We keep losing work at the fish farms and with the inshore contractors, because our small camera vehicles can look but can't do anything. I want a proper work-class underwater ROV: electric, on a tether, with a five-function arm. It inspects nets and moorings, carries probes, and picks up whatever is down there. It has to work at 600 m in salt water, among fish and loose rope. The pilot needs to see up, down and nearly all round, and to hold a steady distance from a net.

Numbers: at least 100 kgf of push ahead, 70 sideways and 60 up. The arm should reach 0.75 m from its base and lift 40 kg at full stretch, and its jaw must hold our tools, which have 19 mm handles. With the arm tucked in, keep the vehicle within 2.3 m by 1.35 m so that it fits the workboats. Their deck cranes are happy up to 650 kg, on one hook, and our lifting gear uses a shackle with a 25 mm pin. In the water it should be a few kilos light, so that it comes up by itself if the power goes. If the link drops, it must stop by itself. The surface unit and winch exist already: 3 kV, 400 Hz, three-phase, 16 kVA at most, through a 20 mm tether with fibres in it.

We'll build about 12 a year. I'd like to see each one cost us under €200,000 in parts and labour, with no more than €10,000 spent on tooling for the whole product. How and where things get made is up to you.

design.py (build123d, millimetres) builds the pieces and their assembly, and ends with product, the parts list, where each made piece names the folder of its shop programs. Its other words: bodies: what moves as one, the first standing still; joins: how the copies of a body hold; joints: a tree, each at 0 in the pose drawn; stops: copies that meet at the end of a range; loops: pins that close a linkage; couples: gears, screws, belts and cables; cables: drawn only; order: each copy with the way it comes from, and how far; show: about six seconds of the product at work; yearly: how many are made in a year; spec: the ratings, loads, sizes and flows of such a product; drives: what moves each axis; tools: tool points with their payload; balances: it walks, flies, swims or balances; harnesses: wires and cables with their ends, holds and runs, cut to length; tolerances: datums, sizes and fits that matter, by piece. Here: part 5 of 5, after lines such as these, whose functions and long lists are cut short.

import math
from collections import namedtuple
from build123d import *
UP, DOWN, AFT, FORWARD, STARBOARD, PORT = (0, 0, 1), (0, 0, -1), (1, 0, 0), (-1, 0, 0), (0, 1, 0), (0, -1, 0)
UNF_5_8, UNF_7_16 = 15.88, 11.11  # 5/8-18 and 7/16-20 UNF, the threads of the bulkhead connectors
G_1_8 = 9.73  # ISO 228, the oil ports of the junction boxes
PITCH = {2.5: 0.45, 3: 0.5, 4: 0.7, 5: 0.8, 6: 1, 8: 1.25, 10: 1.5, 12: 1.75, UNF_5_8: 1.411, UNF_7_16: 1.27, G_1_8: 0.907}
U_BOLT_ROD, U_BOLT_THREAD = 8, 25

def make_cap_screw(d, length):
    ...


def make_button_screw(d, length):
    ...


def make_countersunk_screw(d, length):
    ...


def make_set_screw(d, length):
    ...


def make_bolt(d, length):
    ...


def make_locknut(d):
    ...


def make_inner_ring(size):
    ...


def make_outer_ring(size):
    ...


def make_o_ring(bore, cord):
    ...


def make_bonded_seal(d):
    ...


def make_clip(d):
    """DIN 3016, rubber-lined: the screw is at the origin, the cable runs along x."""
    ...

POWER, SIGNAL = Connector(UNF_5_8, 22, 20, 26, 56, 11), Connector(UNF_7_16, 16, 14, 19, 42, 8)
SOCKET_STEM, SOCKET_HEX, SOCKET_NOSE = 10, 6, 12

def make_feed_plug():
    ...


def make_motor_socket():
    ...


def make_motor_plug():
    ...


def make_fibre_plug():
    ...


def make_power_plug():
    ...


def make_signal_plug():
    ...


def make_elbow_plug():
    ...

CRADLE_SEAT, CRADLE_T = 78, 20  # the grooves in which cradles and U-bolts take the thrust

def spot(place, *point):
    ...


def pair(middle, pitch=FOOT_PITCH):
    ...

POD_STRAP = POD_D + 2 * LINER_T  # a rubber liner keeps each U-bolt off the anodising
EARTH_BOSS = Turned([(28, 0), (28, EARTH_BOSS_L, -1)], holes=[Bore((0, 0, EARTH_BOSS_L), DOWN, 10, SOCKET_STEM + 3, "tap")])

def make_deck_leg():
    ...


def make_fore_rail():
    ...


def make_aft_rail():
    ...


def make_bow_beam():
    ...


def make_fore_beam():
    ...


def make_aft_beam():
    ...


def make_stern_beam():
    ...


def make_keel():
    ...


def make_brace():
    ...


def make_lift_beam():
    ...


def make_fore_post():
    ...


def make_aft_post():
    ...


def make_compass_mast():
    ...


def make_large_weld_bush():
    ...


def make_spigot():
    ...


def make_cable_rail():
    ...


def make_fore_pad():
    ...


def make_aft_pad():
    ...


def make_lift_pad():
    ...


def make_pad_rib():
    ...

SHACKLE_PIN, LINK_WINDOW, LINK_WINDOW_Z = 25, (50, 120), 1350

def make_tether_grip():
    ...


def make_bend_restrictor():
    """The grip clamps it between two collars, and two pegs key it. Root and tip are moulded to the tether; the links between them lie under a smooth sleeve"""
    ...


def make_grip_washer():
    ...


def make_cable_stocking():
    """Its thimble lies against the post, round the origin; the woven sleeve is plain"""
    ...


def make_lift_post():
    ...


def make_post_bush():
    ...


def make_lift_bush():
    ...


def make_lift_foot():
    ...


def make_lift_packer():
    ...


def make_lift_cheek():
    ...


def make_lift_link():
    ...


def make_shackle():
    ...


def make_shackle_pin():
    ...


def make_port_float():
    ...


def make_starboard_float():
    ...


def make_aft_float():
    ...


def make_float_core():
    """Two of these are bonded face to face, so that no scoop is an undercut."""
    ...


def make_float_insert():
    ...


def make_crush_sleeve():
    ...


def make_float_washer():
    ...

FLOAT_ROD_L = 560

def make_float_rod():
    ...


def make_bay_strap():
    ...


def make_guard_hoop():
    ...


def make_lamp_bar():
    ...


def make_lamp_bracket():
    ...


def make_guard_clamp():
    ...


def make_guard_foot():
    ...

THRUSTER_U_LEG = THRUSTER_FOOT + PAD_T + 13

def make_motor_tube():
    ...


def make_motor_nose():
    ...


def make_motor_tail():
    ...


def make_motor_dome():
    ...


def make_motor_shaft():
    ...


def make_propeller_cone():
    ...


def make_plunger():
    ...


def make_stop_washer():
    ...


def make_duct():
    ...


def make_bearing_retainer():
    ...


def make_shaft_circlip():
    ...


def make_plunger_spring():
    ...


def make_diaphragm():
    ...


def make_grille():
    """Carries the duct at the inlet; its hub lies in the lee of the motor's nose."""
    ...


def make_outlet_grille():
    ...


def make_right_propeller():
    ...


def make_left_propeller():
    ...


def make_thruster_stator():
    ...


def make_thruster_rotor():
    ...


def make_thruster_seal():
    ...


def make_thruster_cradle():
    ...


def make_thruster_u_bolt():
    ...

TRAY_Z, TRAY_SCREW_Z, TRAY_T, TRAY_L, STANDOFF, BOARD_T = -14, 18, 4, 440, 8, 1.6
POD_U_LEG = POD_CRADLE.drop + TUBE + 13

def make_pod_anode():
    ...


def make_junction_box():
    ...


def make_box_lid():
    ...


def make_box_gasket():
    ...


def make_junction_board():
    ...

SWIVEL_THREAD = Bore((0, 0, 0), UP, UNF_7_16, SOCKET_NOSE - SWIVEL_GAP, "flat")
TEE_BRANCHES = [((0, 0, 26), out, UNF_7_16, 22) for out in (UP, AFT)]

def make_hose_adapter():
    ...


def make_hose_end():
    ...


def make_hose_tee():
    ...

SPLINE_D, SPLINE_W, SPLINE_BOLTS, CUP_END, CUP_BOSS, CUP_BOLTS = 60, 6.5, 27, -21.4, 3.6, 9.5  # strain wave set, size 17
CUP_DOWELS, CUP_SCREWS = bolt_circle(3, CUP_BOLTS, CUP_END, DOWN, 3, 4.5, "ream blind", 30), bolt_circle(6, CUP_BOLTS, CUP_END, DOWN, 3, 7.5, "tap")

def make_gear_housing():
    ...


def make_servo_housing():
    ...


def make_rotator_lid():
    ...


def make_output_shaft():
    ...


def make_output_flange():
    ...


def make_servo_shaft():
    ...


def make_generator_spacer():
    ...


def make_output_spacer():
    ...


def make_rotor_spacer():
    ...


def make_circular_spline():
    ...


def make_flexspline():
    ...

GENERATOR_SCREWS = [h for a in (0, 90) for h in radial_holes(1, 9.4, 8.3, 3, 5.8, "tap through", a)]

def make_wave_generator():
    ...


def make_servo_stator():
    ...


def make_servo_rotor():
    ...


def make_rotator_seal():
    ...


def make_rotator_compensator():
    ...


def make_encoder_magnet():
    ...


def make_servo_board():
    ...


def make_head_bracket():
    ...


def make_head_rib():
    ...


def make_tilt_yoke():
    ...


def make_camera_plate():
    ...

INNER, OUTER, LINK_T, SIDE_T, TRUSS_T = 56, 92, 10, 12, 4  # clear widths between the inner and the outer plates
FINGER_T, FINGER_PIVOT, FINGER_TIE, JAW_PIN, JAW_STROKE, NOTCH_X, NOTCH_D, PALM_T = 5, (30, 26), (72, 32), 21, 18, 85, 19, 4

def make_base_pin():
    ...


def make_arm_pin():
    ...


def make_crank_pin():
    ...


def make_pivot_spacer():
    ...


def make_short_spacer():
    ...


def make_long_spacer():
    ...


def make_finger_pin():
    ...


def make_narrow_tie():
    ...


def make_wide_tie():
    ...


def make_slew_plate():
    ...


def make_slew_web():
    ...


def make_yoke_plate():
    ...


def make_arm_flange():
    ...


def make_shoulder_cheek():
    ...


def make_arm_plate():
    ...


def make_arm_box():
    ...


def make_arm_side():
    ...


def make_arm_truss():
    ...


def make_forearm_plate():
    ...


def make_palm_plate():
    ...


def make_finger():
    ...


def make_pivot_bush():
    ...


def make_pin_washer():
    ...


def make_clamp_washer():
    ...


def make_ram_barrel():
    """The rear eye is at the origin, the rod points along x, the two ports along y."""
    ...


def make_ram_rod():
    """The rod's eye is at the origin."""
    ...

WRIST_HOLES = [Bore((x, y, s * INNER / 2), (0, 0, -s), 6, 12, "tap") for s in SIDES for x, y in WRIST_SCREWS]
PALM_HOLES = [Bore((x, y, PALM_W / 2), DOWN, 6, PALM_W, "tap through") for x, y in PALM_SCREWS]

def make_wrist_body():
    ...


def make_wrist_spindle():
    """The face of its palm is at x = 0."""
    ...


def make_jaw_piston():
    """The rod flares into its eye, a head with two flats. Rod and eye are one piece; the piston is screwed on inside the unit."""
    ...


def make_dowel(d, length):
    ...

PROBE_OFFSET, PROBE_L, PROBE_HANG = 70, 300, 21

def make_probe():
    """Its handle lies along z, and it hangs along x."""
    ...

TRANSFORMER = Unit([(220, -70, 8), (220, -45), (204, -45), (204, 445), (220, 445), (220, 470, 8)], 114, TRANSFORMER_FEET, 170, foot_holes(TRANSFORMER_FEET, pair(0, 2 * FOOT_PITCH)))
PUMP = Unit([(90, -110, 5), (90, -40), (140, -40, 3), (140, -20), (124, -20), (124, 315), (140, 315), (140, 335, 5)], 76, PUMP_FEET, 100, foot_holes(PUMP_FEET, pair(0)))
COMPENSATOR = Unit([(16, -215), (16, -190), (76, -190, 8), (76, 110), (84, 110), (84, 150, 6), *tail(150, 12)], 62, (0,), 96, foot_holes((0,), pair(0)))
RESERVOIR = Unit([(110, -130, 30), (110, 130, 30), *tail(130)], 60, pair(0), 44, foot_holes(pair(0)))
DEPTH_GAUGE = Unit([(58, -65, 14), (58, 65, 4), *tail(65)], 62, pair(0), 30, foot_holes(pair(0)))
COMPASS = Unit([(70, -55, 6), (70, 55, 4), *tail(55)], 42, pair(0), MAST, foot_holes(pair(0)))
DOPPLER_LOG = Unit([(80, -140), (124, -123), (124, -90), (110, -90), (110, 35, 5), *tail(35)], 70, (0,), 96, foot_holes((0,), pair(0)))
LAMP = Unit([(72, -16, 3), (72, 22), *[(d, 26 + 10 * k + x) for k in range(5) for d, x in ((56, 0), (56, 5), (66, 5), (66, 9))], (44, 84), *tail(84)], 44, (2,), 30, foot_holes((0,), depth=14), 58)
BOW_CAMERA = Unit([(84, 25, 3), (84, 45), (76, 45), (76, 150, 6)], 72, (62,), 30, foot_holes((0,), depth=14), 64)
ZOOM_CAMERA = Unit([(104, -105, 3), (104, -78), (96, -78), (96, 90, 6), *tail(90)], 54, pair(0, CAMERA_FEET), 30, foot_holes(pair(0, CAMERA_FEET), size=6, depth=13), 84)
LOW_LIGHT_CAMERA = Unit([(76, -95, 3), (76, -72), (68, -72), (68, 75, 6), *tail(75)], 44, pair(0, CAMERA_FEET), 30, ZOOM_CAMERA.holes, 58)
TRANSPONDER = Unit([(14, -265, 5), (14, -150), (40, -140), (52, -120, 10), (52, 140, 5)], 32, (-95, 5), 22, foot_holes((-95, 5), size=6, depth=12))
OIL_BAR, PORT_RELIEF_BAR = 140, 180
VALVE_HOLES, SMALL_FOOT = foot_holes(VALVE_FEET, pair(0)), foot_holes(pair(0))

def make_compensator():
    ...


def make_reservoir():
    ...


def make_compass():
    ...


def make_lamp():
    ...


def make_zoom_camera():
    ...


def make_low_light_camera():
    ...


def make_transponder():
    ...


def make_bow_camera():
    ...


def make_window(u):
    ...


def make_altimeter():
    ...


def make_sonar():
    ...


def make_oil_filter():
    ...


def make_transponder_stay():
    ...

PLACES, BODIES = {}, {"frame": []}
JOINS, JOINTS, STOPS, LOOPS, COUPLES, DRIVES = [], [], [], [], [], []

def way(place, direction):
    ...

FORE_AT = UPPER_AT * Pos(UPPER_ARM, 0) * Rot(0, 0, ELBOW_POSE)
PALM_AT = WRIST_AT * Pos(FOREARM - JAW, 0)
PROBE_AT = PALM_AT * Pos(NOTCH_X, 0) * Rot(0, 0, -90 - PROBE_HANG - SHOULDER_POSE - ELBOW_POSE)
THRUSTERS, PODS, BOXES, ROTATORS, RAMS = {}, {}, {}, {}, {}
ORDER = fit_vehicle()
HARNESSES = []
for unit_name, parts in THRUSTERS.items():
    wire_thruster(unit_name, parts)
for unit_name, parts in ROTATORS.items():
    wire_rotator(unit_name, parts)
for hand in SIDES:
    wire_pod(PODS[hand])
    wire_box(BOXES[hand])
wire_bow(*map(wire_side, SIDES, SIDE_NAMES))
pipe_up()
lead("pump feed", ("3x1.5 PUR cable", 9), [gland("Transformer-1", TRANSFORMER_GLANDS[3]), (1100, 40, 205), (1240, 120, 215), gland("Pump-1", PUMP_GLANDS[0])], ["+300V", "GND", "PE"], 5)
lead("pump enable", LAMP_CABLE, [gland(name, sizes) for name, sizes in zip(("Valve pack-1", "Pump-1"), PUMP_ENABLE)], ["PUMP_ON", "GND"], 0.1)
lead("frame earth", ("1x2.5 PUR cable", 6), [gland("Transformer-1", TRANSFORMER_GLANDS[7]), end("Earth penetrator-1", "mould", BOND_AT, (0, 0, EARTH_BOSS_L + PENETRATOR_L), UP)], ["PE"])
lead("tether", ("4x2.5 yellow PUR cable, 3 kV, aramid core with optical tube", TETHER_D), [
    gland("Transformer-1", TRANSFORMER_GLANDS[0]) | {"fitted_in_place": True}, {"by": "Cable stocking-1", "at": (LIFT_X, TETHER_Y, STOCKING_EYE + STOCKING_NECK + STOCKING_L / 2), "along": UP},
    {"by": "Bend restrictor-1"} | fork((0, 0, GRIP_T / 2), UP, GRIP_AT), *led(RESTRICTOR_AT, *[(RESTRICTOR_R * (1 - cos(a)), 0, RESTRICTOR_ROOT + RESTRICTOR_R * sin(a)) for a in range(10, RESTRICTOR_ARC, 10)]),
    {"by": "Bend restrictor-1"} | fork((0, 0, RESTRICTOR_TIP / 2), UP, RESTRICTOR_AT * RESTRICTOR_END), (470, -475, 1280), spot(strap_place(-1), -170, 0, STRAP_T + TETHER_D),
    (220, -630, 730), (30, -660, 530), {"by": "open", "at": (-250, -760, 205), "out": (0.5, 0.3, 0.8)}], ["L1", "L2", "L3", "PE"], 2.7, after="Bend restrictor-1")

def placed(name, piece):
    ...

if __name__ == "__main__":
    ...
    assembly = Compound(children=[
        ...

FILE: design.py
        *placed("Pod anode", make_pod_anode()),  # Pod anode
        *placed("Locknut M8", make_locknut(8)),  # Locknut M8
        *placed("Power plug", make_power_plug()),  # Power plug
        *placed("Feed plug", make_feed_plug()),  # Feed plug
        *placed("Signal plug", make_signal_plug()),  # Signal plug
        *placed("Fibre plug", make_fibre_plug()),  # Fibre plug
        *placed("Arm flange", make_arm_flange()),  # Arm flange
        *placed("Yoke plate", make_yoke_plate()),  # Yoke plate
        *placed("Ram barrel", make_ram_barrel()),  # Ram barrel
        *placed("Ram rod", make_ram_rod()),  # Ram rod
        *placed("Base pin", make_base_pin()),  # Base pin
        *placed("Pivot spacer", make_pivot_spacer()),  # Pivot spacer
        *placed("Long spacer", make_long_spacer()),  # Long spacer
        *placed("Pivot bush", make_pivot_bush()),  # Pivot bush
        *placed("Bolt M8x35", make_bolt(8, 35)),  # Bolt M8x35
        *placed("Short spacer", make_short_spacer()),  # Short spacer
        *placed("Crank pin", make_crank_pin()),  # Crank pin
        *placed("Pin washer", make_pin_washer()),  # Pin washer
        *placed("Button screw M8x16", make_button_screw(8, 16)),  # Button screw M8x16
        *placed("Slew plate", make_slew_plate()),  # Slew plate
        *placed("Slew web", make_slew_web()),  # Slew web
        *placed("Bolt M10x60", make_bolt(10, 60)),  # Bolt M10x60
        *placed("Shoulder cheek", make_shoulder_cheek()),  # Shoulder cheek
        *placed("Arm pin", make_arm_pin()),  # Arm pin
        *placed("Arm plate", make_arm_plate()),  # Arm plate
        *placed("Arm box", make_arm_box()),  # Arm box
        *placed("Arm side", make_arm_side()),  # Arm side
        *placed("Arm truss", make_arm_truss()),  # Arm truss
        *placed("Forearm plate", make_forearm_plate()),  # Forearm plate
        *placed("Wrist body", make_wrist_body()),  # Wrist body
        *placed("Wrist spindle", make_wrist_spindle()),  # Wrist spindle
        *placed("Jaw piston", make_jaw_piston()),  # Jaw piston
        *placed("Dowel 8x30", make_dowel(8, 30)),  # Dowel 8x30
        *placed("Finger", make_finger()),  # Finger
        *placed("Narrow tie", make_narrow_tie()),  # Narrow tie
        *placed("Cap screw M6x30", make_cap_screw(6, 30)),  # Cap screw M6x30
        *placed("Locknut M6", make_locknut(6)),  # Locknut M6
        *placed("Finger pin", make_finger_pin()),  # Finger pin
        *placed("Wide tie", make_wide_tie()),  # Wide tie
        *placed("Cap screw M6x40", make_cap_screw(6, 40)),  # Cap screw M6x40
        *placed("Palm plate", make_palm_plate()),  # Palm plate
        *placed("Cap screw M6x16", make_cap_screw(6, 16)),  # Cap screw M6x16
        *placed("Cap screw M6x50", make_cap_screw(6, 50)),  # Cap screw M6x50
        *placed("Cap screw M6x20", make_cap_screw(6, 20)),  # Cap screw M6x20
        *placed("Bow beam", make_bow_beam()),  # Bow beam
        *placed("Fore beam", make_fore_beam()),  # Fore beam
        *placed("Aft beam", make_aft_beam()),  # Aft beam
        *placed("Stern beam", make_stern_beam()),  # Stern beam
        *placed("Keel", make_keel()),  # Keel
        *placed("Lift beam", make_lift_beam()),  # Lift beam
        *placed("Fore rail", make_fore_rail()),  # Fore rail
        *placed("Aft rail", make_aft_rail()),  # Aft rail
        *placed("Large weld bush", make_large_weld_bush()),  # Large weld bush
        *placed("Brace", make_brace()),  # Brace
        *placed("Fore pad", make_fore_pad()),  # Fore pad
        *placed("Aft pad", make_aft_pad()),  # Aft pad
        *placed("Lift pad", make_lift_pad()),  # Lift pad
        *placed("Pad rib", make_pad_rib()),  # Pad rib
        *placed("Fore post", make_fore_post()),  # Fore post
        *placed("Aft post", make_aft_post()),  # Aft post
        *placed("Deck leg", make_deck_leg()),  # Deck leg
        *placed("Cable rail", make_cable_rail()),  # Cable rail
        *placed("Transponder stay", make_transponder_stay()),  # Transponder stay
        *placed("Compass mast", make_compass_mast()),  # Compass mast
        *placed("Compass", make_compass()),  # Compass
        *placed("Lift post", make_lift_post()),  # Lift post
        *placed("Post bush", make_post_bush()),  # Post bush
        *placed("Lift foot", make_lift_foot()),  # Lift foot
        *placed("Lift bush", make_lift_bush()),  # Lift bush
        *placed("Cable stocking", make_cable_stocking()),  # Cable stocking
        *placed("Bolt M12x120", make_bolt(12, 120)),  # Bolt M12x120
        *placed("Bolt M12x80", make_bolt(12, 80)),  # Bolt M12x80
        *placed("Locknut M12", make_locknut(12)),  # Locknut M12
        *placed("Oil filter", make_oil_filter()),  # Oil filter
        *placed("Reservoir", make_reservoir()),  # Reservoir
        *placed("Compensator", make_compensator()),  # Compensator
        *placed("Junction board", make_junction_board()),  # Junction board
        *placed("Hose adapter", make_hose_adapter()),  # Hose adapter
        *placed("Hose tee", make_hose_tee()),  # Hose tee
        *placed("Hose end", make_hose_end()),  # Hose end
        *placed("Port seal", make_bonded_seal(G_1_8)),  # Port seal
        *placed("Button screw M5x8", make_button_screw(5, 8)),  # Button screw M5x8
        *placed("Junction box", make_junction_box()),  # Junction box
        *placed("Box gasket", make_box_gasket()),  # Box gasket
        *placed("Box lid", make_box_lid()),  # Box lid
        *placed("Cap screw M5x16", make_cap_screw(5, 16)),  # Cap screw M5x16
        *placed("Cap screw M8x12", make_cap_screw(8, 12)),  # Cap screw M8x12
        *placed("Spigot", make_spigot()),  # Spigot
        *placed("Bolt M12x25", make_bolt(12, 25)),  # Bolt M12x25
        *placed("Transponder", make_transponder()),  # Transponder
        *placed("Bolt M6x20", make_bolt(6, 20)),  # Bolt M6x20
        *placed("Motor tube", make_motor_tube()),  # Motor tube
        *placed("Motor nose", make_motor_nose()),  # Motor nose
        *placed("Motor tail", make_motor_tail()),  # Motor tail
        *placed("Motor shaft", make_motor_shaft()),  # Motor shaft
        *placed("Thruster stator", make_thruster_stator()),  # Thruster stator
        *placed("Thruster rotor", make_thruster_rotor()),  # Thruster rotor
        *placed("Inner ring 6001", make_inner_ring("6001")),  # Inner ring 6001
        *placed("Outer ring 6001", make_outer_ring("6001")),  # Outer ring 6001
        *placed("Inner ring 6002", make_inner_ring("6002")),  # Inner ring 6002
        *placed("Outer ring 6002", make_outer_ring("6002")),  # Outer ring 6002
        *placed("Dowel 4x28", make_dowel(4, 28)),  # Dowel 4x28
        *placed("Left propeller", make_left_propeller()),  # Left propeller
        *placed("Bearing retainer", make_bearing_retainer()),  # Bearing retainer
        *placed("Shaft circlip", make_shaft_circlip()),  # Shaft circlip
        *placed("O-ring 66x3", make_o_ring(66, 3)),  # O-ring 66x3
        *placed("Thruster seal", make_thruster_seal()),  # Thruster seal
        *placed("Button screw M3x8", make_button_screw(3, 8)),  # Button screw M3x8
        *placed("Countersunk screw M4x10", make_countersunk_screw(4, 10)),  # Countersunk screw M4x10
        *placed("Diaphragm", make_diaphragm()),  # Diaphragm
        *placed("Plunger", make_plunger()),  # Plunger
        *placed("Plunger spring", make_plunger_spring()),  # Plunger spring
        *placed("Motor dome", make_motor_dome()),  # Motor dome
        *placed("Stop washer", make_stop_washer()),  # Stop washer
        *placed("Bonded seal M5", make_bonded_seal(5)),  # Bonded seal M5
        *placed("Button screw M5x10", make_button_screw(5, 10)),  # Button screw M5x10
        *placed("Duct", make_duct()),  # Duct
        *placed("Grille", make_grille()),  # Grille
        *placed("Outlet grille", make_outlet_grille()),  # Outlet grille
        *placed("Button screw M4x12", make_button_screw(4, 12)),  # Button screw M4x12
        *placed("Button screw M4x10", make_button_screw(4, 10)),  # Button screw M4x10
        *placed("Propeller cone", make_propeller_cone()),  # Propeller cone
        *placed("Cap screw M6x25", make_cap_screw(6, 25)),  # Cap screw M6x25
        *placed("Thruster cradle", make_thruster_cradle()),  # Thruster cradle
        *placed("Thruster U bolt", make_thruster_u_bolt()),  # Thruster U bolt
        *placed("Right propeller", make_right_propeller()),  # Right propeller
        *placed("Elbow plug", make_elbow_plug()),  # Elbow plug
        *placed("Motor socket", make_motor_socket()),  # Motor socket
        *placed("Motor plug", make_motor_plug()),  # Motor plug
        *placed("Camera plate", make_camera_plate()),  # Camera plate
        *placed("Zoom camera", make_zoom_camera()),  # Zoom camera
        *placed("Zoom camera window", make_window(ZOOM_CAMERA)),  # Zoom camera window
        *placed("Bolt M6x16", make_bolt(6, 16)),  # Bolt M6x16
        *placed("Low light camera", make_low_light_camera()),  # Low light camera
        *placed("Low light camera window", make_window(LOW_LIGHT_CAMERA)),  # Low light camera window
        *placed("Head bracket", make_head_bracket()),  # Head bracket
        *placed("Head rib", make_head_rib()),  # Head rib
        *placed("Gear housing", make_gear_housing()),  # Gear housing
        *placed("Servo housing", make_servo_housing()),  # Servo housing
        *placed("Output shaft", make_output_shaft()),  # Output shaft
        *placed("Servo shaft", make_servo_shaft()),  # Servo shaft
        *placed("Flexspline", make_flexspline()),  # Flexspline
        *placed("Wave generator", make_wave_generator()),  # Wave generator
        *placed("Servo stator", make_servo_stator()),  # Servo stator
        *placed("Servo rotor", make_servo_rotor()),  # Servo rotor
        *placed("Inner ring 6805", make_inner_ring("6805")),  # Inner ring 6805
        *placed("Outer ring 6805", make_outer_ring("6805")),  # Outer ring 6805
        *placed("Inner ring 688", make_inner_ring("688")),  # Inner ring 688
        *placed("Outer ring 688", make_outer_ring("688")),  # Outer ring 688
        *placed("Servo board", make_servo_board()),  # Servo board
        *placed("O-ring 59x2", make_o_ring(59, 2)),  # O-ring 59x2
        *placed("Encoder magnet", make_encoder_magnet()),  # Encoder magnet
        *placed("Generator spacer", make_generator_spacer()),  # Generator spacer
        *placed("Rotor spacer", make_rotor_spacer()),  # Rotor spacer
        *placed("Output spacer", make_output_spacer()),  # Output spacer
        *placed("Dowel 3x8", make_dowel(3, 8)),  # Dowel 3x8
        *placed("Dowel 4x12", make_dowel(4, 12)),  # Dowel 4x12
        *placed("Dowel 6x14", make_dowel(6, 14)),  # Dowel 6x14
        *placed("Dowel 6x20", make_dowel(6, 20)),  # Dowel 6x20
        *placed("Set screw M3x5", make_set_screw(3, 5)),  # Set screw M3x5
        *placed("Cap screw M2.5x6", make_cap_screw(2.5, 6)),  # Cap screw M2.5x6
        *placed("Rotator lid", make_rotator_lid()),  # Rotator lid
        *placed("Rotator seal", make_rotator_seal()),  # Rotator seal
        *placed("Output flange", make_output_flange()),  # Output flange
        *placed("Bonded seal M4", make_bonded_seal(4)),  # Bonded seal M4
        *placed("Cap screw M4x25", make_cap_screw(4, 25)),  # Cap screw M4x25
        *placed("Cap screw M3x10", make_cap_screw(3, 10)),  # Cap screw M3x10
        *placed("Circular spline", make_circular_spline()),  # Circular spline
        *placed("Cap screw M3x12", make_cap_screw(3, 12)),  # Cap screw M3x12
        *placed("Cap screw M4x60", make_cap_screw(4, 60)),  # Cap screw M4x60
        *placed("Rotator compensator", make_rotator_compensator()),  # Rotator compensator
        *placed("Tilt yoke", make_tilt_yoke()),  # Tilt yoke
        *placed("Cap screw M8x25", make_cap_screw(8, 25)),  # Cap screw M8x25
        *placed("Float core", make_float_core()),  # Float core
        *placed("Port float", make_port_float()),  # Port float
        *placed("Starboard float", make_starboard_float()),  # Starboard float
        *placed("Aft float", make_aft_float()),  # Aft float
        *placed("Crush sleeve", make_crush_sleeve()),  # Crush sleeve
        *placed("Float insert", make_float_insert()),  # Float insert
        *placed("Bay strap", make_bay_strap()),  # Bay strap
        *placed("Button screw M6x20", make_button_screw(6, 20)),  # Button screw M6x20
        *placed("Float washer", make_float_washer()),  # Float washer
        *placed("Float rod", make_float_rod()),  # Float rod
        *placed("Guard hoop", make_guard_hoop()),  # Guard hoop
        *placed("Lamp bar", make_lamp_bar()),  # Lamp bar
        *placed("Lamp bracket", make_lamp_bracket()),  # Lamp bracket
        *placed("Lamp", make_lamp()),  # Lamp
        *placed("Lamp window", make_window(LAMP)),  # Lamp window
        *placed("Cap screw M8x16", make_cap_screw(8, 16)),  # Cap screw M8x16
        *placed("Bow camera", make_bow_camera()),  # Bow camera
        *placed("Bow camera window", make_window(BOW_CAMERA)),  # Bow camera window
        *placed("Altimeter", make_altimeter()),  # Altimeter
        *placed("Guard foot", make_guard_foot()),  # Guard foot
        *placed("Guard clamp", make_guard_clamp()),  # Guard clamp
        *placed("Clamp washer", make_clamp_washer()),  # Clamp washer
        *placed("Cap screw M6x55", make_cap_screw(6, 55)),  # Cap screw M6x55
        *placed("Lift cheek", make_lift_cheek()),  # Lift cheek
        *placed("Lift link", make_lift_link()),  # Lift link
        *placed("Lift packer", make_lift_packer()),  # Lift packer
        *placed("Bolt M12x90", make_bolt(12, 90)),  # Bolt M12x90
        *placed("Tether grip", make_tether_grip()),  # Tether grip
        *placed("Bend restrictor", make_bend_restrictor()),  # Bend restrictor
        *placed("Grip washer", make_grip_washer()),  # Grip washer
        *placed("Shackle", make_shackle()),  # Shackle
        *placed("Shackle pin", make_shackle_pin()),  # Shackle pin
        *placed("Sonar", make_sonar()),  # Sonar
        *placed("Probe", make_probe()),  # Probe
        *placed("Clip 6", make_clip(6)),  # Clip 6
        *placed("Button screw M4x8", make_button_screw(4, 8)),  # Button screw M4x8
        *placed("Clip 12", make_clip(12)),  # Clip 12
        *placed("Clip 10", make_clip(10)),  # Clip 10
        *placed("Clip 16", make_clip(16)),  # Clip 16
        *placed("Clip 11", make_clip(11)),  # Clip 11
    ])

ALUMINIUM, SHEET_ALUMINIUM, STAINLESS, ACETAL = "aluminium 6061-T6", "aluminium 5052-H32", "stainless steel 316", "acetal (POM)"
BARE, BLACK, BRIGHT, YELLOW = "aluminium", "black anodised", "stainless steel", "#f5b014 paint"
STANDARDS = {"Cap screw": "ISO4762", "Button screw": "ISO7380", "Countersunk screw": "ISO10642", "Set screw": "ISO4026", "Bolt": "ISO4017", "Locknut": "ISO7040", "Dowel": "ISO2338",
             "Inner ring": "BEARING", "Outer ring": "BEARING", "O-ring": "ORING"}


def made(material, finish, *names, **more):
    return {name: {"folder": name.lower().replace(" ", "_"), "material": material, "finish": finish} | more for name in names}


def bought(name, sold_as, material, finish, grams, tapped=(), **more):
    threads = [thread(h.d, h.at, tuple(Vector(h.at) + Vector(h.along) * h.depth)) for h in tapped]
    return {name: {"bought": sold_as, "material": material, "finish": finish, "grams": grams} | ({"threads": threads} if threads else {}) | more}


def with_window(name, sold_as, grams, u):
    return bought(name, sold_as, "aluminium", BLACK, grams, u.holes) | bought(name + " window", sold_as, "glass", "clear", 50)


def thread(d, start, end, male=False, pitch=None):
    return {"male": male, "d": d, "pitch": pitch or PITCH[d], "from": start, "to": end}


def socket_threads(c):
    return [thread(c.thread, (0, 0, 0), (0, 0, -SOCKET_STEM), True), thread(c.lock, (0, 0, SOCKET_HEX), (0, 0, SOCKET_HEX + SOCKET_NOSE), True, 1.5)]


def plug_threads(c):
    return [thread(c.lock, (0, 0, 0), (0, 0, SOCKET_NOSE + 1), False, 1.5)]


def u_bolt_threads(d, leg):
    return [thread(U_BOLT_ROD, (x, -leg, 0), (x, U_BOLT_THREAD - leg, 0), True) for x in pair(0, d + U_BOLT_ROD)]


def standard_parts():
    """Screws, nuts and pins in A4 stainless; bearings; nitrile O-rings."""
    parts = {}
    for name in PLACES:
        kind, _, size = name.rpartition(" ")
        if kind in STANDARDS:
            material = {"ORING": {"material": "rubber NBR"}, "BEARING": {}}.get(STANDARDS[kind], {"material": STAINLESS, "finish": BRIGHT})
            parts[name] = {"bought": f"{STANDARDS[kind]} {size}"} | material
    return parts


THRUSTER_MOTOR = "frameless brushless motor 70 x 72, bore 20, 300 V, 1.5 kW, 5 N m, Hall sensors"
SERVO_MOTOR = "frameless torque motor 50 x 8, bore 26, 0.25 N m, 24 V"
STRAIN_WAVE = "strain wave reducer, cup component set 17, 100 to 1, 24 N m"
RAM = "subsea hydraulic cylinder 25/12 x 90, double-acting, with transfer pipe to the rod end, eyes bored 25 H7, 210 bar"
WRIST = "hydraulic wrist actuator: endless gerotor motor, 38 N m at 140 bar, with jaw cylinder 20/12 x 18, rod eye 24 x 8 bored 8 H7, 210 bar"
SHACKLE = "screw-pin dee shackle, 25 mm pin, 3.25 t"
ALL_THRUSTERS = lambda turns: {name: 360 * turns for name in THRUSTERS}

product = {
    "name": "Electric work-class ROV with five-function arm",
    "yearly": 12,
    "pieces": {
        **made(ALUMINIUM, BARE, "Runner", "Ramp", "Skid block", "Skid rail", "Skid post", "Bow tube", "Arm bearer", "Pod bearer", "Stern tube", "Spigot", "Deck leg", "Fore rail", "Aft rail",
               "Small weld bush", "Weld bush", "Large weld bush", "Lift bush", "Earth boss", "Compass mast", "Pad rib",
               "Bow beam", "Fore beam", "Aft beam", "Stern beam", "Keel", "Brace", "Lift beam", "Fore post", "Aft post", "Cable rail", "Fore pad", "Aft pad", "Lift pad", "Transponder stay", "Bay strap"),
        **made(ALUMINIUM, "black paint", "Guard hoop", "Lamp bar"),
        **made(ALUMINIUM, BLACK, "Guard foot", "Pod tube", "Pod nose", "Pod cap", "Gear housing", "Servo housing", "Rotator lid", "Forearm plate", "Junction box", "Box lid"),
        **made("rubber NBR", "black rubber", "Box gasket"),
        **made(STAINLESS, BRIGHT, "Motor nose", "Motor tail", "Motor dome", "Propeller cone"),
        **made(SHEET_ALUMINIUM, BLACK, "Head bracket", "Head rib", "Tilt yoke", "Camera plate", "Lamp bracket"),
        **made(SHEET_ALUMINIUM, BARE, "Tray"),
        **made(STAINLESS, BRIGHT, "Lift post", "Lift link", "Float washer", "Float insert", "Motor tube", "Motor shaft", "Bearing retainer", "Grille", "Output shaft", "Output flange", "Servo shaft", "Generator spacer",
               "Arm truss", "Palm plate", "Narrow tie", "Wide tie"),
        **made(STAINLESS, BRIGHT, "Base pin", "Arm pin", "Crank pin", "Lift foot", "Post bush", "Outlet grille", "Output spacer", "Rotor spacer"),
        **made(STAINLESS, "blackened steel", "Lift cheek", "Lift packer", "Finger", "Slew plate", "Slew web", "Yoke plate", "Arm flange", "Shoulder cheek", "Arm plate", "Arm box"),
        **made(STAINLESS, BRIGHT, "Thruster U bolt", threads=u_bolt_threads(CRADLE_SEAT, THRUSTER_U_LEG)),

        **made(STAINLESS, BRIGHT, "Pod U bolt", threads=u_bolt_threads(POD_STRAP, POD_U_LEG)),
        **made("stainless steel 304", BRIGHT, "Plunger spring"),
        **made("phosphor bronze", "bronze", "Finger pin"),
        **made("foam", YELLOW, "Port float", "Starboard float", "Aft float", "Float core"),
        **made("HDPE", "black plastic", "Thruster cradle", "Pod cradle", "Arm side", "Tether grip"),
        **made("HDPE", "white plastic", "Guard clamp"),
        **made(ACETAL, "black plastic", "Duct", "Plunger", "Crush sleeve", "Short spacer", "Long spacer"),
        **made(ACETAL, "white plastic", "Pivot spacer", "Tray guide"),
        **made(ALUMINIUM, BLACK, "Right propeller", "Left propeller"),
        **made("FR4", "green", "Drive board", "Control board", "Servo board", "Junction board"),
        **standard_parts(),
        "Float rod": {"bought": f"ROD M12x{FLOAT_ROD_L}", "material": STAINLESS, "finish": BRIGHT},
        "Encoder magnet": {"bought": "MAGNET 6x3"},
        **{name: {"bought": f"rubber-lined cable clamp DIN 3016, {name.split()[1]} x 9", "material": STAINLESS, "finish": "black rubber", "grams": 7} for name in PLACES if name.startswith("Clip")},
        **bought("Pin washer", "penny washer M8, 8.4 x 30 x 2", STAINLESS, BRIGHT, 10),
        **bought("Clamp washer", "large washer ISO 7093 M6", STAINLESS, BRIGHT, 3),
        **bought("Stop washer", "large washer ISO 7093 M5", STAINLESS, BRIGHT, 1.2),
        **bought("Grip washer", "large washer ISO 7093 M8", STAINLESS, BRIGHT, 6),
        **bought("Lock washer", "serrated lock washer DIN 6798 A 4.3", STAINLESS, BRIGHT, 0.14),
        "Earth stud": {"bought": "ISO7380 M4x8", "material": STAINLESS, "finish": BRIGHT},
        **bought("Pivot bush", "flanged plain bush 22 x 25 x 11, flange 32, plastic, underwater grade, 75 MPa", "filled pps with solid lubricant", "dark grey plastic", 2.5),
        **{name: bought(name, f"bonded sealing washer {name.split()[-1]}, nitrile lip", STAINLESS, BRIGHT, 0.2)[name] for name in PLACES if name.startswith("Bonded seal")},
        **bought("Fan", "axial fan 60 x 60 x 25, 24 V 3 W, 60 m3/h", "PBT", "black plastic", 60),
        **bought("Rotator compensator", "screw-in diaphragm oil compensator 8 ml, 7/16-20 UNF", "acetal", "black plastic", 25, threads=socket_threads(SIGNAL)[:1]),
        **bought("Standoff", "hexagon standoff M3 x 8, male-female", "brass", "nickel", 2, threads=[thread(3, (0, 0, 0), (0, 0, -TRAY_T), True), thread(3, (0, 0, STANDOFF), (0, 0, STANDOFF - 6))]),
        **bought("Thruster stator", THRUSTER_MOTOR, "laminated silicon steel, potted copper", "copper", 1350),
        **bought("Thruster rotor", THRUSTER_MOTOR, "steel with neodymium magnets", "nickel", 760),
        **bought("Thruster seal", "rotary shaft seal 15 x 26 x 7, type A, nbr", "rubber", "black rubber", 5.5),
        **bought("Shaft circlip", "shaft circlip DIN 471 15 x 1, groove 14.3 x 1.1", "stainless spring steel 301", BRIGHT, 0.7, flexible=True),
        **bought("Diaphragm", "rolling diaphragm 54 x 12, fabric-backed", "rubber NBR", "black rubber", 8),
        **bought("Servo stator", SERVO_MOTOR, "laminated silicon steel, potted copper", "copper", 80),
        **bought("Servo rotor", SERVO_MOTOR, "steel ring with neodymium magnets", "nickel", 33),
        **bought("Circular spline", STRAIN_WAVE, "cast iron", "grey steel", 75),
        **bought("Flexspline", STRAIN_WAVE, "alloy steel", "bright steel", 30),
        **bought("Wave generator", STRAIN_WAVE, "bearing steel", "bright steel", 45, GENERATOR_SCREWS),
        **bought("Rotator seal", "rotary shaft seal 28 x 40 x 7, type A, nbr", "rubber", "black rubber", 9),
        **bought("Ram barrel", RAM, STAINLESS, BRIGHT, 680),
        **bought("Ram rod", RAM, STAINLESS, "chrome", 250),
        **bought("Wrist body", WRIST, "aluminium", BLACK, 1900, WRIST_HOLES),
        **bought("Wrist spindle", WRIST, STAINLESS, "blackened steel", 720, PALM_HOLES),
        **bought("Jaw piston", WRIST, STAINLESS, "chrome", 122),
        **bought("Probe", "self-contained contact probe with 19 mm manipulator handle", "acetal", "#1c2836 plastic", 600, prop=True),
        **bought("Power socket", "wet-mate bulkhead connector 5/8-18 UNF, 9 female contacts and screen, 600 V 10 A", "brass and neoprene", "brass", 60, threads=socket_threads(POWER)),
        **bought("Feed socket", "wet-mate bulkhead connector 5/8-18 UNF, 5 male contacts, 600 V 20 A", "brass and neoprene", "brass", 60, threads=socket_threads(POWER)),
        **bought("Feed plug", "wet-mate cable plug with locking sleeve, 5 female contacts, 600 V 20 A", "acetal", "#a3202c plastic", 45, threads=plug_threads(POWER)),
        **bought("Vent plug", "vacuum test plug 7/16-20 UNF with its O-ring, 100 bar", "aluminium", BLACK, 6, threads=socket_threads(SIGNAL)[:1]),
        **bought("Earth penetrator", "earthing penetrator M10 with face O-ring, its core bonded to the body and moulded over, 100 bar", "aluminium", BLACK, 14,
                 threads=[thread(EARTH_BOSS.holes[0].d, (0, 0, 0), (0, 0, -SOCKET_STEM), True)]),
        **bought("Hose tee", "swivel-nut run tee JIC 4", STAINLESS, BRIGHT, 60, threads=[
            thread(UNF_7_16, (0, 0, 0), (0, 0, SWIVEL_THREAD.depth)),
            *[thread(d, *[tuple(Vector(at) + Vector(out) * z) for z in (length - SOCKET_NOSE, length)], True) for at, out, d, length in TEE_BRANCHES]]),
        **bought("Hose end", "swaged hose end with JIC 4 swivel nut, for hose 6x3", STAINLESS, BRIGHT, 20, [SWIVEL_THREAD]),
        **bought("Heat pipe", "flat sintered heat pipe 300 x 11 x 3", "copper", "copper", 40),
        **bought("Leak probe", "two-electrode leak probe with leads", "PBT", "black plastic", 3),
        **bought("Cable stocking", "single-eye woven cable stocking for 19 to 25 mm, breaking load 25 kN", STAINLESS, BRIGHT, 220),
        **bought("Bend restrictor", "vertebra bend restrictor for 20 mm cable, stainless links in a polyurethane sleeve, locks at a radius of 220, 100 N m", STAINLESS, "#e0b820 plastic", 900),
        **bought("Signal socket", "wet-mate bulkhead connector 7/16-20 UNF, 8 contacts, 300 V 5 A", "brass and neoprene", "brass", 28, threads=socket_threads(SIGNAL)),
        **bought("Fibre socket", "dry-mate optical bulkhead connector 7/16-20 UNF, one fibre", STAINLESS, BRIGHT, 28, threads=socket_threads(SIGNAL)),
        **bought("Fibre plug", "dry-mate optical cable plug with locking sleeve", "acetal", "white plastic", 22, threads=plug_threads(SIGNAL)),
        **bought("Hose adapter", "straight adapter JIC 4 to G 1/8, for a bonded seal", STAINLESS, BRIGHT, 22,
                 threads=[thread(G_1_8, (0, 0, 0), (0, 0, -SOCKET_STEM), True), thread(UNF_7_16, (0, 0, SOCKET_HEX), (0, 0, SOCKET_HEX + SOCKET_NOSE), True)]),
        **bought("Port seal", "bonded sealing washer G 1/8, nitrile lip", STAINLESS, BRIGHT, 1.5),
        **bought("Power plug", "wet-mate cable plug with locking sleeve, 9 male contacts and screen, 600 V 10 A", "acetal", "#2a6fb0 plastic", 45, threads=plug_threads(POWER)),
        **bought("Motor socket", "wet-mate bulkhead connector 5/8-18 UNF, 9 male contacts and screen, 600 V 10 A", "brass and neoprene", "brass", 60, threads=socket_threads(POWER)),
        **bought("Motor plug", "wet-mate cable plug with locking sleeve, 9 female contacts and screen, 600 V 10 A", "acetal", "black plastic", 45, threads=plug_threads(POWER)),
        **bought("Elbow plug", "wet-mate angled cable plug with locking sleeve, 9 female contacts and screen, 600 V 10 A", "acetal", "black plastic", 50, threads=plug_threads(POWER)),
        **bought("Signal plug", "wet-mate cable plug with locking sleeve, 8 contacts, 300 V 5 A", "acetal", "black plastic", 22, threads=plug_threads(SIGNAL)),
        **bought("Power module", "three-phase IGBT power module 600 V 15 A with gate drivers", "epoxy and copper", "black plastic", 7),
        **bought("Converter", "isolated DC converter 300 V to 24 V 300 W, chassis mount", "aluminium", "black plastic", 280),
        **bought("Multiplexer", "fibre multiplexer 24 V 6 W, video and RS-485", "aluminium", BARE, 160),
        **bought("Transformer", "oil-filled subsea transformer-rectifier with tether termination and fused outlets, 3 kV 400 Hz to 300 V DC, 13 kW", "aluminium", BLACK, 62000, TRANSFORMER.holes),
        **bought("Pump", f"subsea hydraulic power unit 300 V DC 1.5 kW, 5 l/min, with 24 V contactor, thermal cut-out, unloading and relief valve, {OIL_BAR} bar", "aluminium", BLACK, 17000, PUMP.holes),
        **bought("Valve pack", f"five-station solenoid valve pack with meter-in flow controls, counterbalance valves that relieve all ten ports at {PORT_RELIEF_BAR} bar, and pump output, 24 V 30 W, RS-485, 210 bar",
                 "aluminium", BLACK, 10500, VALVE_HOLES),
        **bought("Reservoir", "pressure-compensated hydraulic reservoir 1.8 l, filled", "acetal", "#7a1c1c plastic", 3200, RESERVOIR.holes),
        **bought("Compensator", "spring-loaded oil compensator 0.7 l, filled", "acetal", "black plastic", 2400, COMPENSATOR.holes),
        **bought("Oil filter", "hydraulic return filter, 10 micron, filled", "aluminium", "#1a2f66 paint", 1500, SMALL_FOOT),
        **bought("Depth gauge", "depth gauge 100 bar, 24 V 1 W, RS-485", "acetal", "#a3202c plastic", 800, DEPTH_GAUGE.holes),
        **bought("Compass", "subsea fluxgate compass with rate gyro, 1 degree, 100 bar, 24 V 2 W, RS-485", "acetal", "black plastic", 650, COMPASS.holes),
        **bought("Y splice", "moulded subsea Y splice, 4 cores and screen, with sleeved fixing hole", "polyurethane", "black plastic", 30),
        **bought("Doppler log", "Doppler velocity log 1 MHz, 24 V 4 W, RS-485", "acetal", "black plastic", 2900, DOPPLER_LOG.holes),
        **bought("Altimeter", "echo-sounding altimeter 500 kHz, 24 V 2 W, RS-485, with swivel arm", "acetal", "#1c2836 plastic", 700, LAMP.holes),
        **bought("Sonar", "scanning sonar head 675 kHz, 24 V 6 W, RS-485", "aluminium", BARE, 1700),
        **bought("Transponder", "acoustic positioning transponder, self-powered, with clamps", STAINLESS, BRIGHT, 1600, TRANSPONDER.holes),
        **with_window("Lamp", "subsea LED lamp 24 V 40 W, 4000 lm, 80 degree flood", 560, LAMP),
        **with_window("Bow camera", "subsea wide-angle camera 24 V 3 W, with swivel arm", 950, BOW_CAMERA),
        **with_window("Zoom camera", "subsea zoom camera 24 V 8 W, with clamps", 2300, ZOOM_CAMERA),
        **with_window("Low light camera", "subsea low-light camera 24 V 3 W, with clamps", 1000, LOW_LIGHT_CAMERA),
        **bought("Anode", "bolt-on zinc anode 2.6 kg with cast-in steel strap", "zinc", "zinc", 2600),
        **bought("Pod anode", "bolt-on zinc anode 32 x 30, bore 6.6", "zinc", "zinc", 165),
        **bought("Strap liner", "insulating U-bolt liner for 8 mm rod, 290 long", "rubber EPDM", "black rubber", 24),
        **bought("Trim weight", "coated lead trim weight 11 kg", "lead", "dark grey paint", 11000),
        **bought("Shackle", SHACKLE, STAINLESS, BRIGHT, 950, threads=[thread(SHACKLE_PIN, (0, 10, 0), (0, 32, 0), False, 3)]),
        **bought("Shackle pin", "screw pin 25 mm of the dee shackle", STAINLESS, BRIGHT, 380, threads=[thread(SHACKLE_PIN, (0, 0, -8), (0, 0, -35), True, 3)]),
    },
    "bodies": BODIES,
    "joins": JOINS,  # welds are TIG; glue is epoxy; screws without a locknut go in with medium threadlocker
    "joints": JOINTS,
    "stops": STOPS,
    "loops": LOOPS,
    "couples": COUPLES,  # the strain wave sets' teeth aren't drawn
    "drives": DRIVES,
    # The gear's cup goes onto its pilot and three dowels at once.
    "tolerances": {"Output shaft": {"features": [{"at": (*h.at[:2], CUP_END - h.depth / 2), "d": h.d, "position": 0.02} for h in CUP_DOWELS]}},
    "tools": [{"on": "Wrist spindle-1", "at": spot(PALM_AT, NOTCH_X, 0), "payload_kg": 40}],
    "balances": True,  # it swims; on deck it stands on its runners
    # Rails
    #   3 kV 400 Hz, 2.7 A surface unit > tether > transformer-rectifier
    #   300 V DC, 43 A     transformer > a fused feed to each pod (18.7 A) and to the pump (5 A); 500 V DC fuses of 8 A at the inverters, 2 A at the converter
    #                      the inverters measure the bus and stop braking above 340 V, when the water slows the propeller; a varistor clamps what is left
    #   24 V, 2 x 12 A     converter in each pod > control board > fused outlets, and by the trunk to that side's junction box
    #   15 V, 3.3 V        made on the boards for the gate drivers, and for controllers, Hall sensors and encoders
    # Loads
    #   thrusters (6 A, 12 A peak) and their Hall sensors: inverters 1 to 3 of that side's drive board, one motor cable each; Hall lines are screened and filtered
    #   pan and tilt motors (0.8 A) and their encoders: the servo board in each rotator; 24 V and RS-485 by the "pan" and "camera head" cables
    #   rams, wrist and jaw: solenoid valves in the valve pack, from the starboard control board; off, they vent to tank and the counterbalance valves hold the arm
    #     its flow controls are set to 0.5 l/min for slew, 0.6 for shoulder and elbow, 0.4 for the wrist and 0.17 for the jaw
    #   pump: its contactor is held in by the valve pack's pump output, through the "pump enable" cable
    #   lamps: dimmed by the control boards through trunk and junction box; cameras: junction box, video pairs to the multiplexer and fibre
    #   sonar, depth gauge and compass: port control board; Doppler log: starboard control board; altimeter: starboard junction box
    #     heading comes from the compass alone: the control boards' own sensors give roll, pitch and rates, with their magnetometers off
    #   fans: a fused outlet of each control board; leak probes: an input of each control board
    # Earth: tether > transformer > pump, each pod's tray, and the frame's sealed boss; from the tray by a core of each motor cable to a stud in the thruster's tail.
    # Stop: the pilot's stop button opens the tether's contactor; when telemetry is lost the RUN loop drops and holds the inverters in reset,
    #   and the valve pack centres its valves and drops the pump.
    "harnesses": HARNESSES,
    "cables": [{"d": 8, "finish": "black rope", "through": [  # the probe's lanyard
        ["probe", spot(PROBE_AT, PROBE_L, 0, PROBE_OFFSET), way(PROBE_AT, AFT)], ["forearm", (-490, 200, 300), AFT], ["forearm", spot(FORE_AT, 60, -40, INNER / 2 + LINK_T), way(FORE_AT, (0.3, 1, -0.3))]]}],
    "order": ORDER,
    "show": [
        {"move": {**ALL_THRUSTERS(2), "slew": -33, "shoulder": -25, "pan": -35}, "seconds": 1.5},
        {"move": {**ALL_THRUSTERS(4), "slew": -55, "shoulder": -10, "elbow": -50, "tilt": -30, "pan": -55}, "seconds": 1.5},
        {"move": {**ALL_THRUSTERS(6), "wrist": 90, "jaw": 16}, "seconds": 1.2},
        {"move": {**ALL_THRUSTERS(8), "wrist": 0, "jaw": 0, "elbow": -20}, "seconds": 1},
        {"move": {**ALL_THRUSTERS(10), "slew": 0, "shoulder": 0, "elbow": 0, "tilt": 0, "pan": 0}, "seconds": 1.5},
    ],
    "spec": {"grams": 470000, "volts": 300, "watts": 12700, "ip": 68},
}
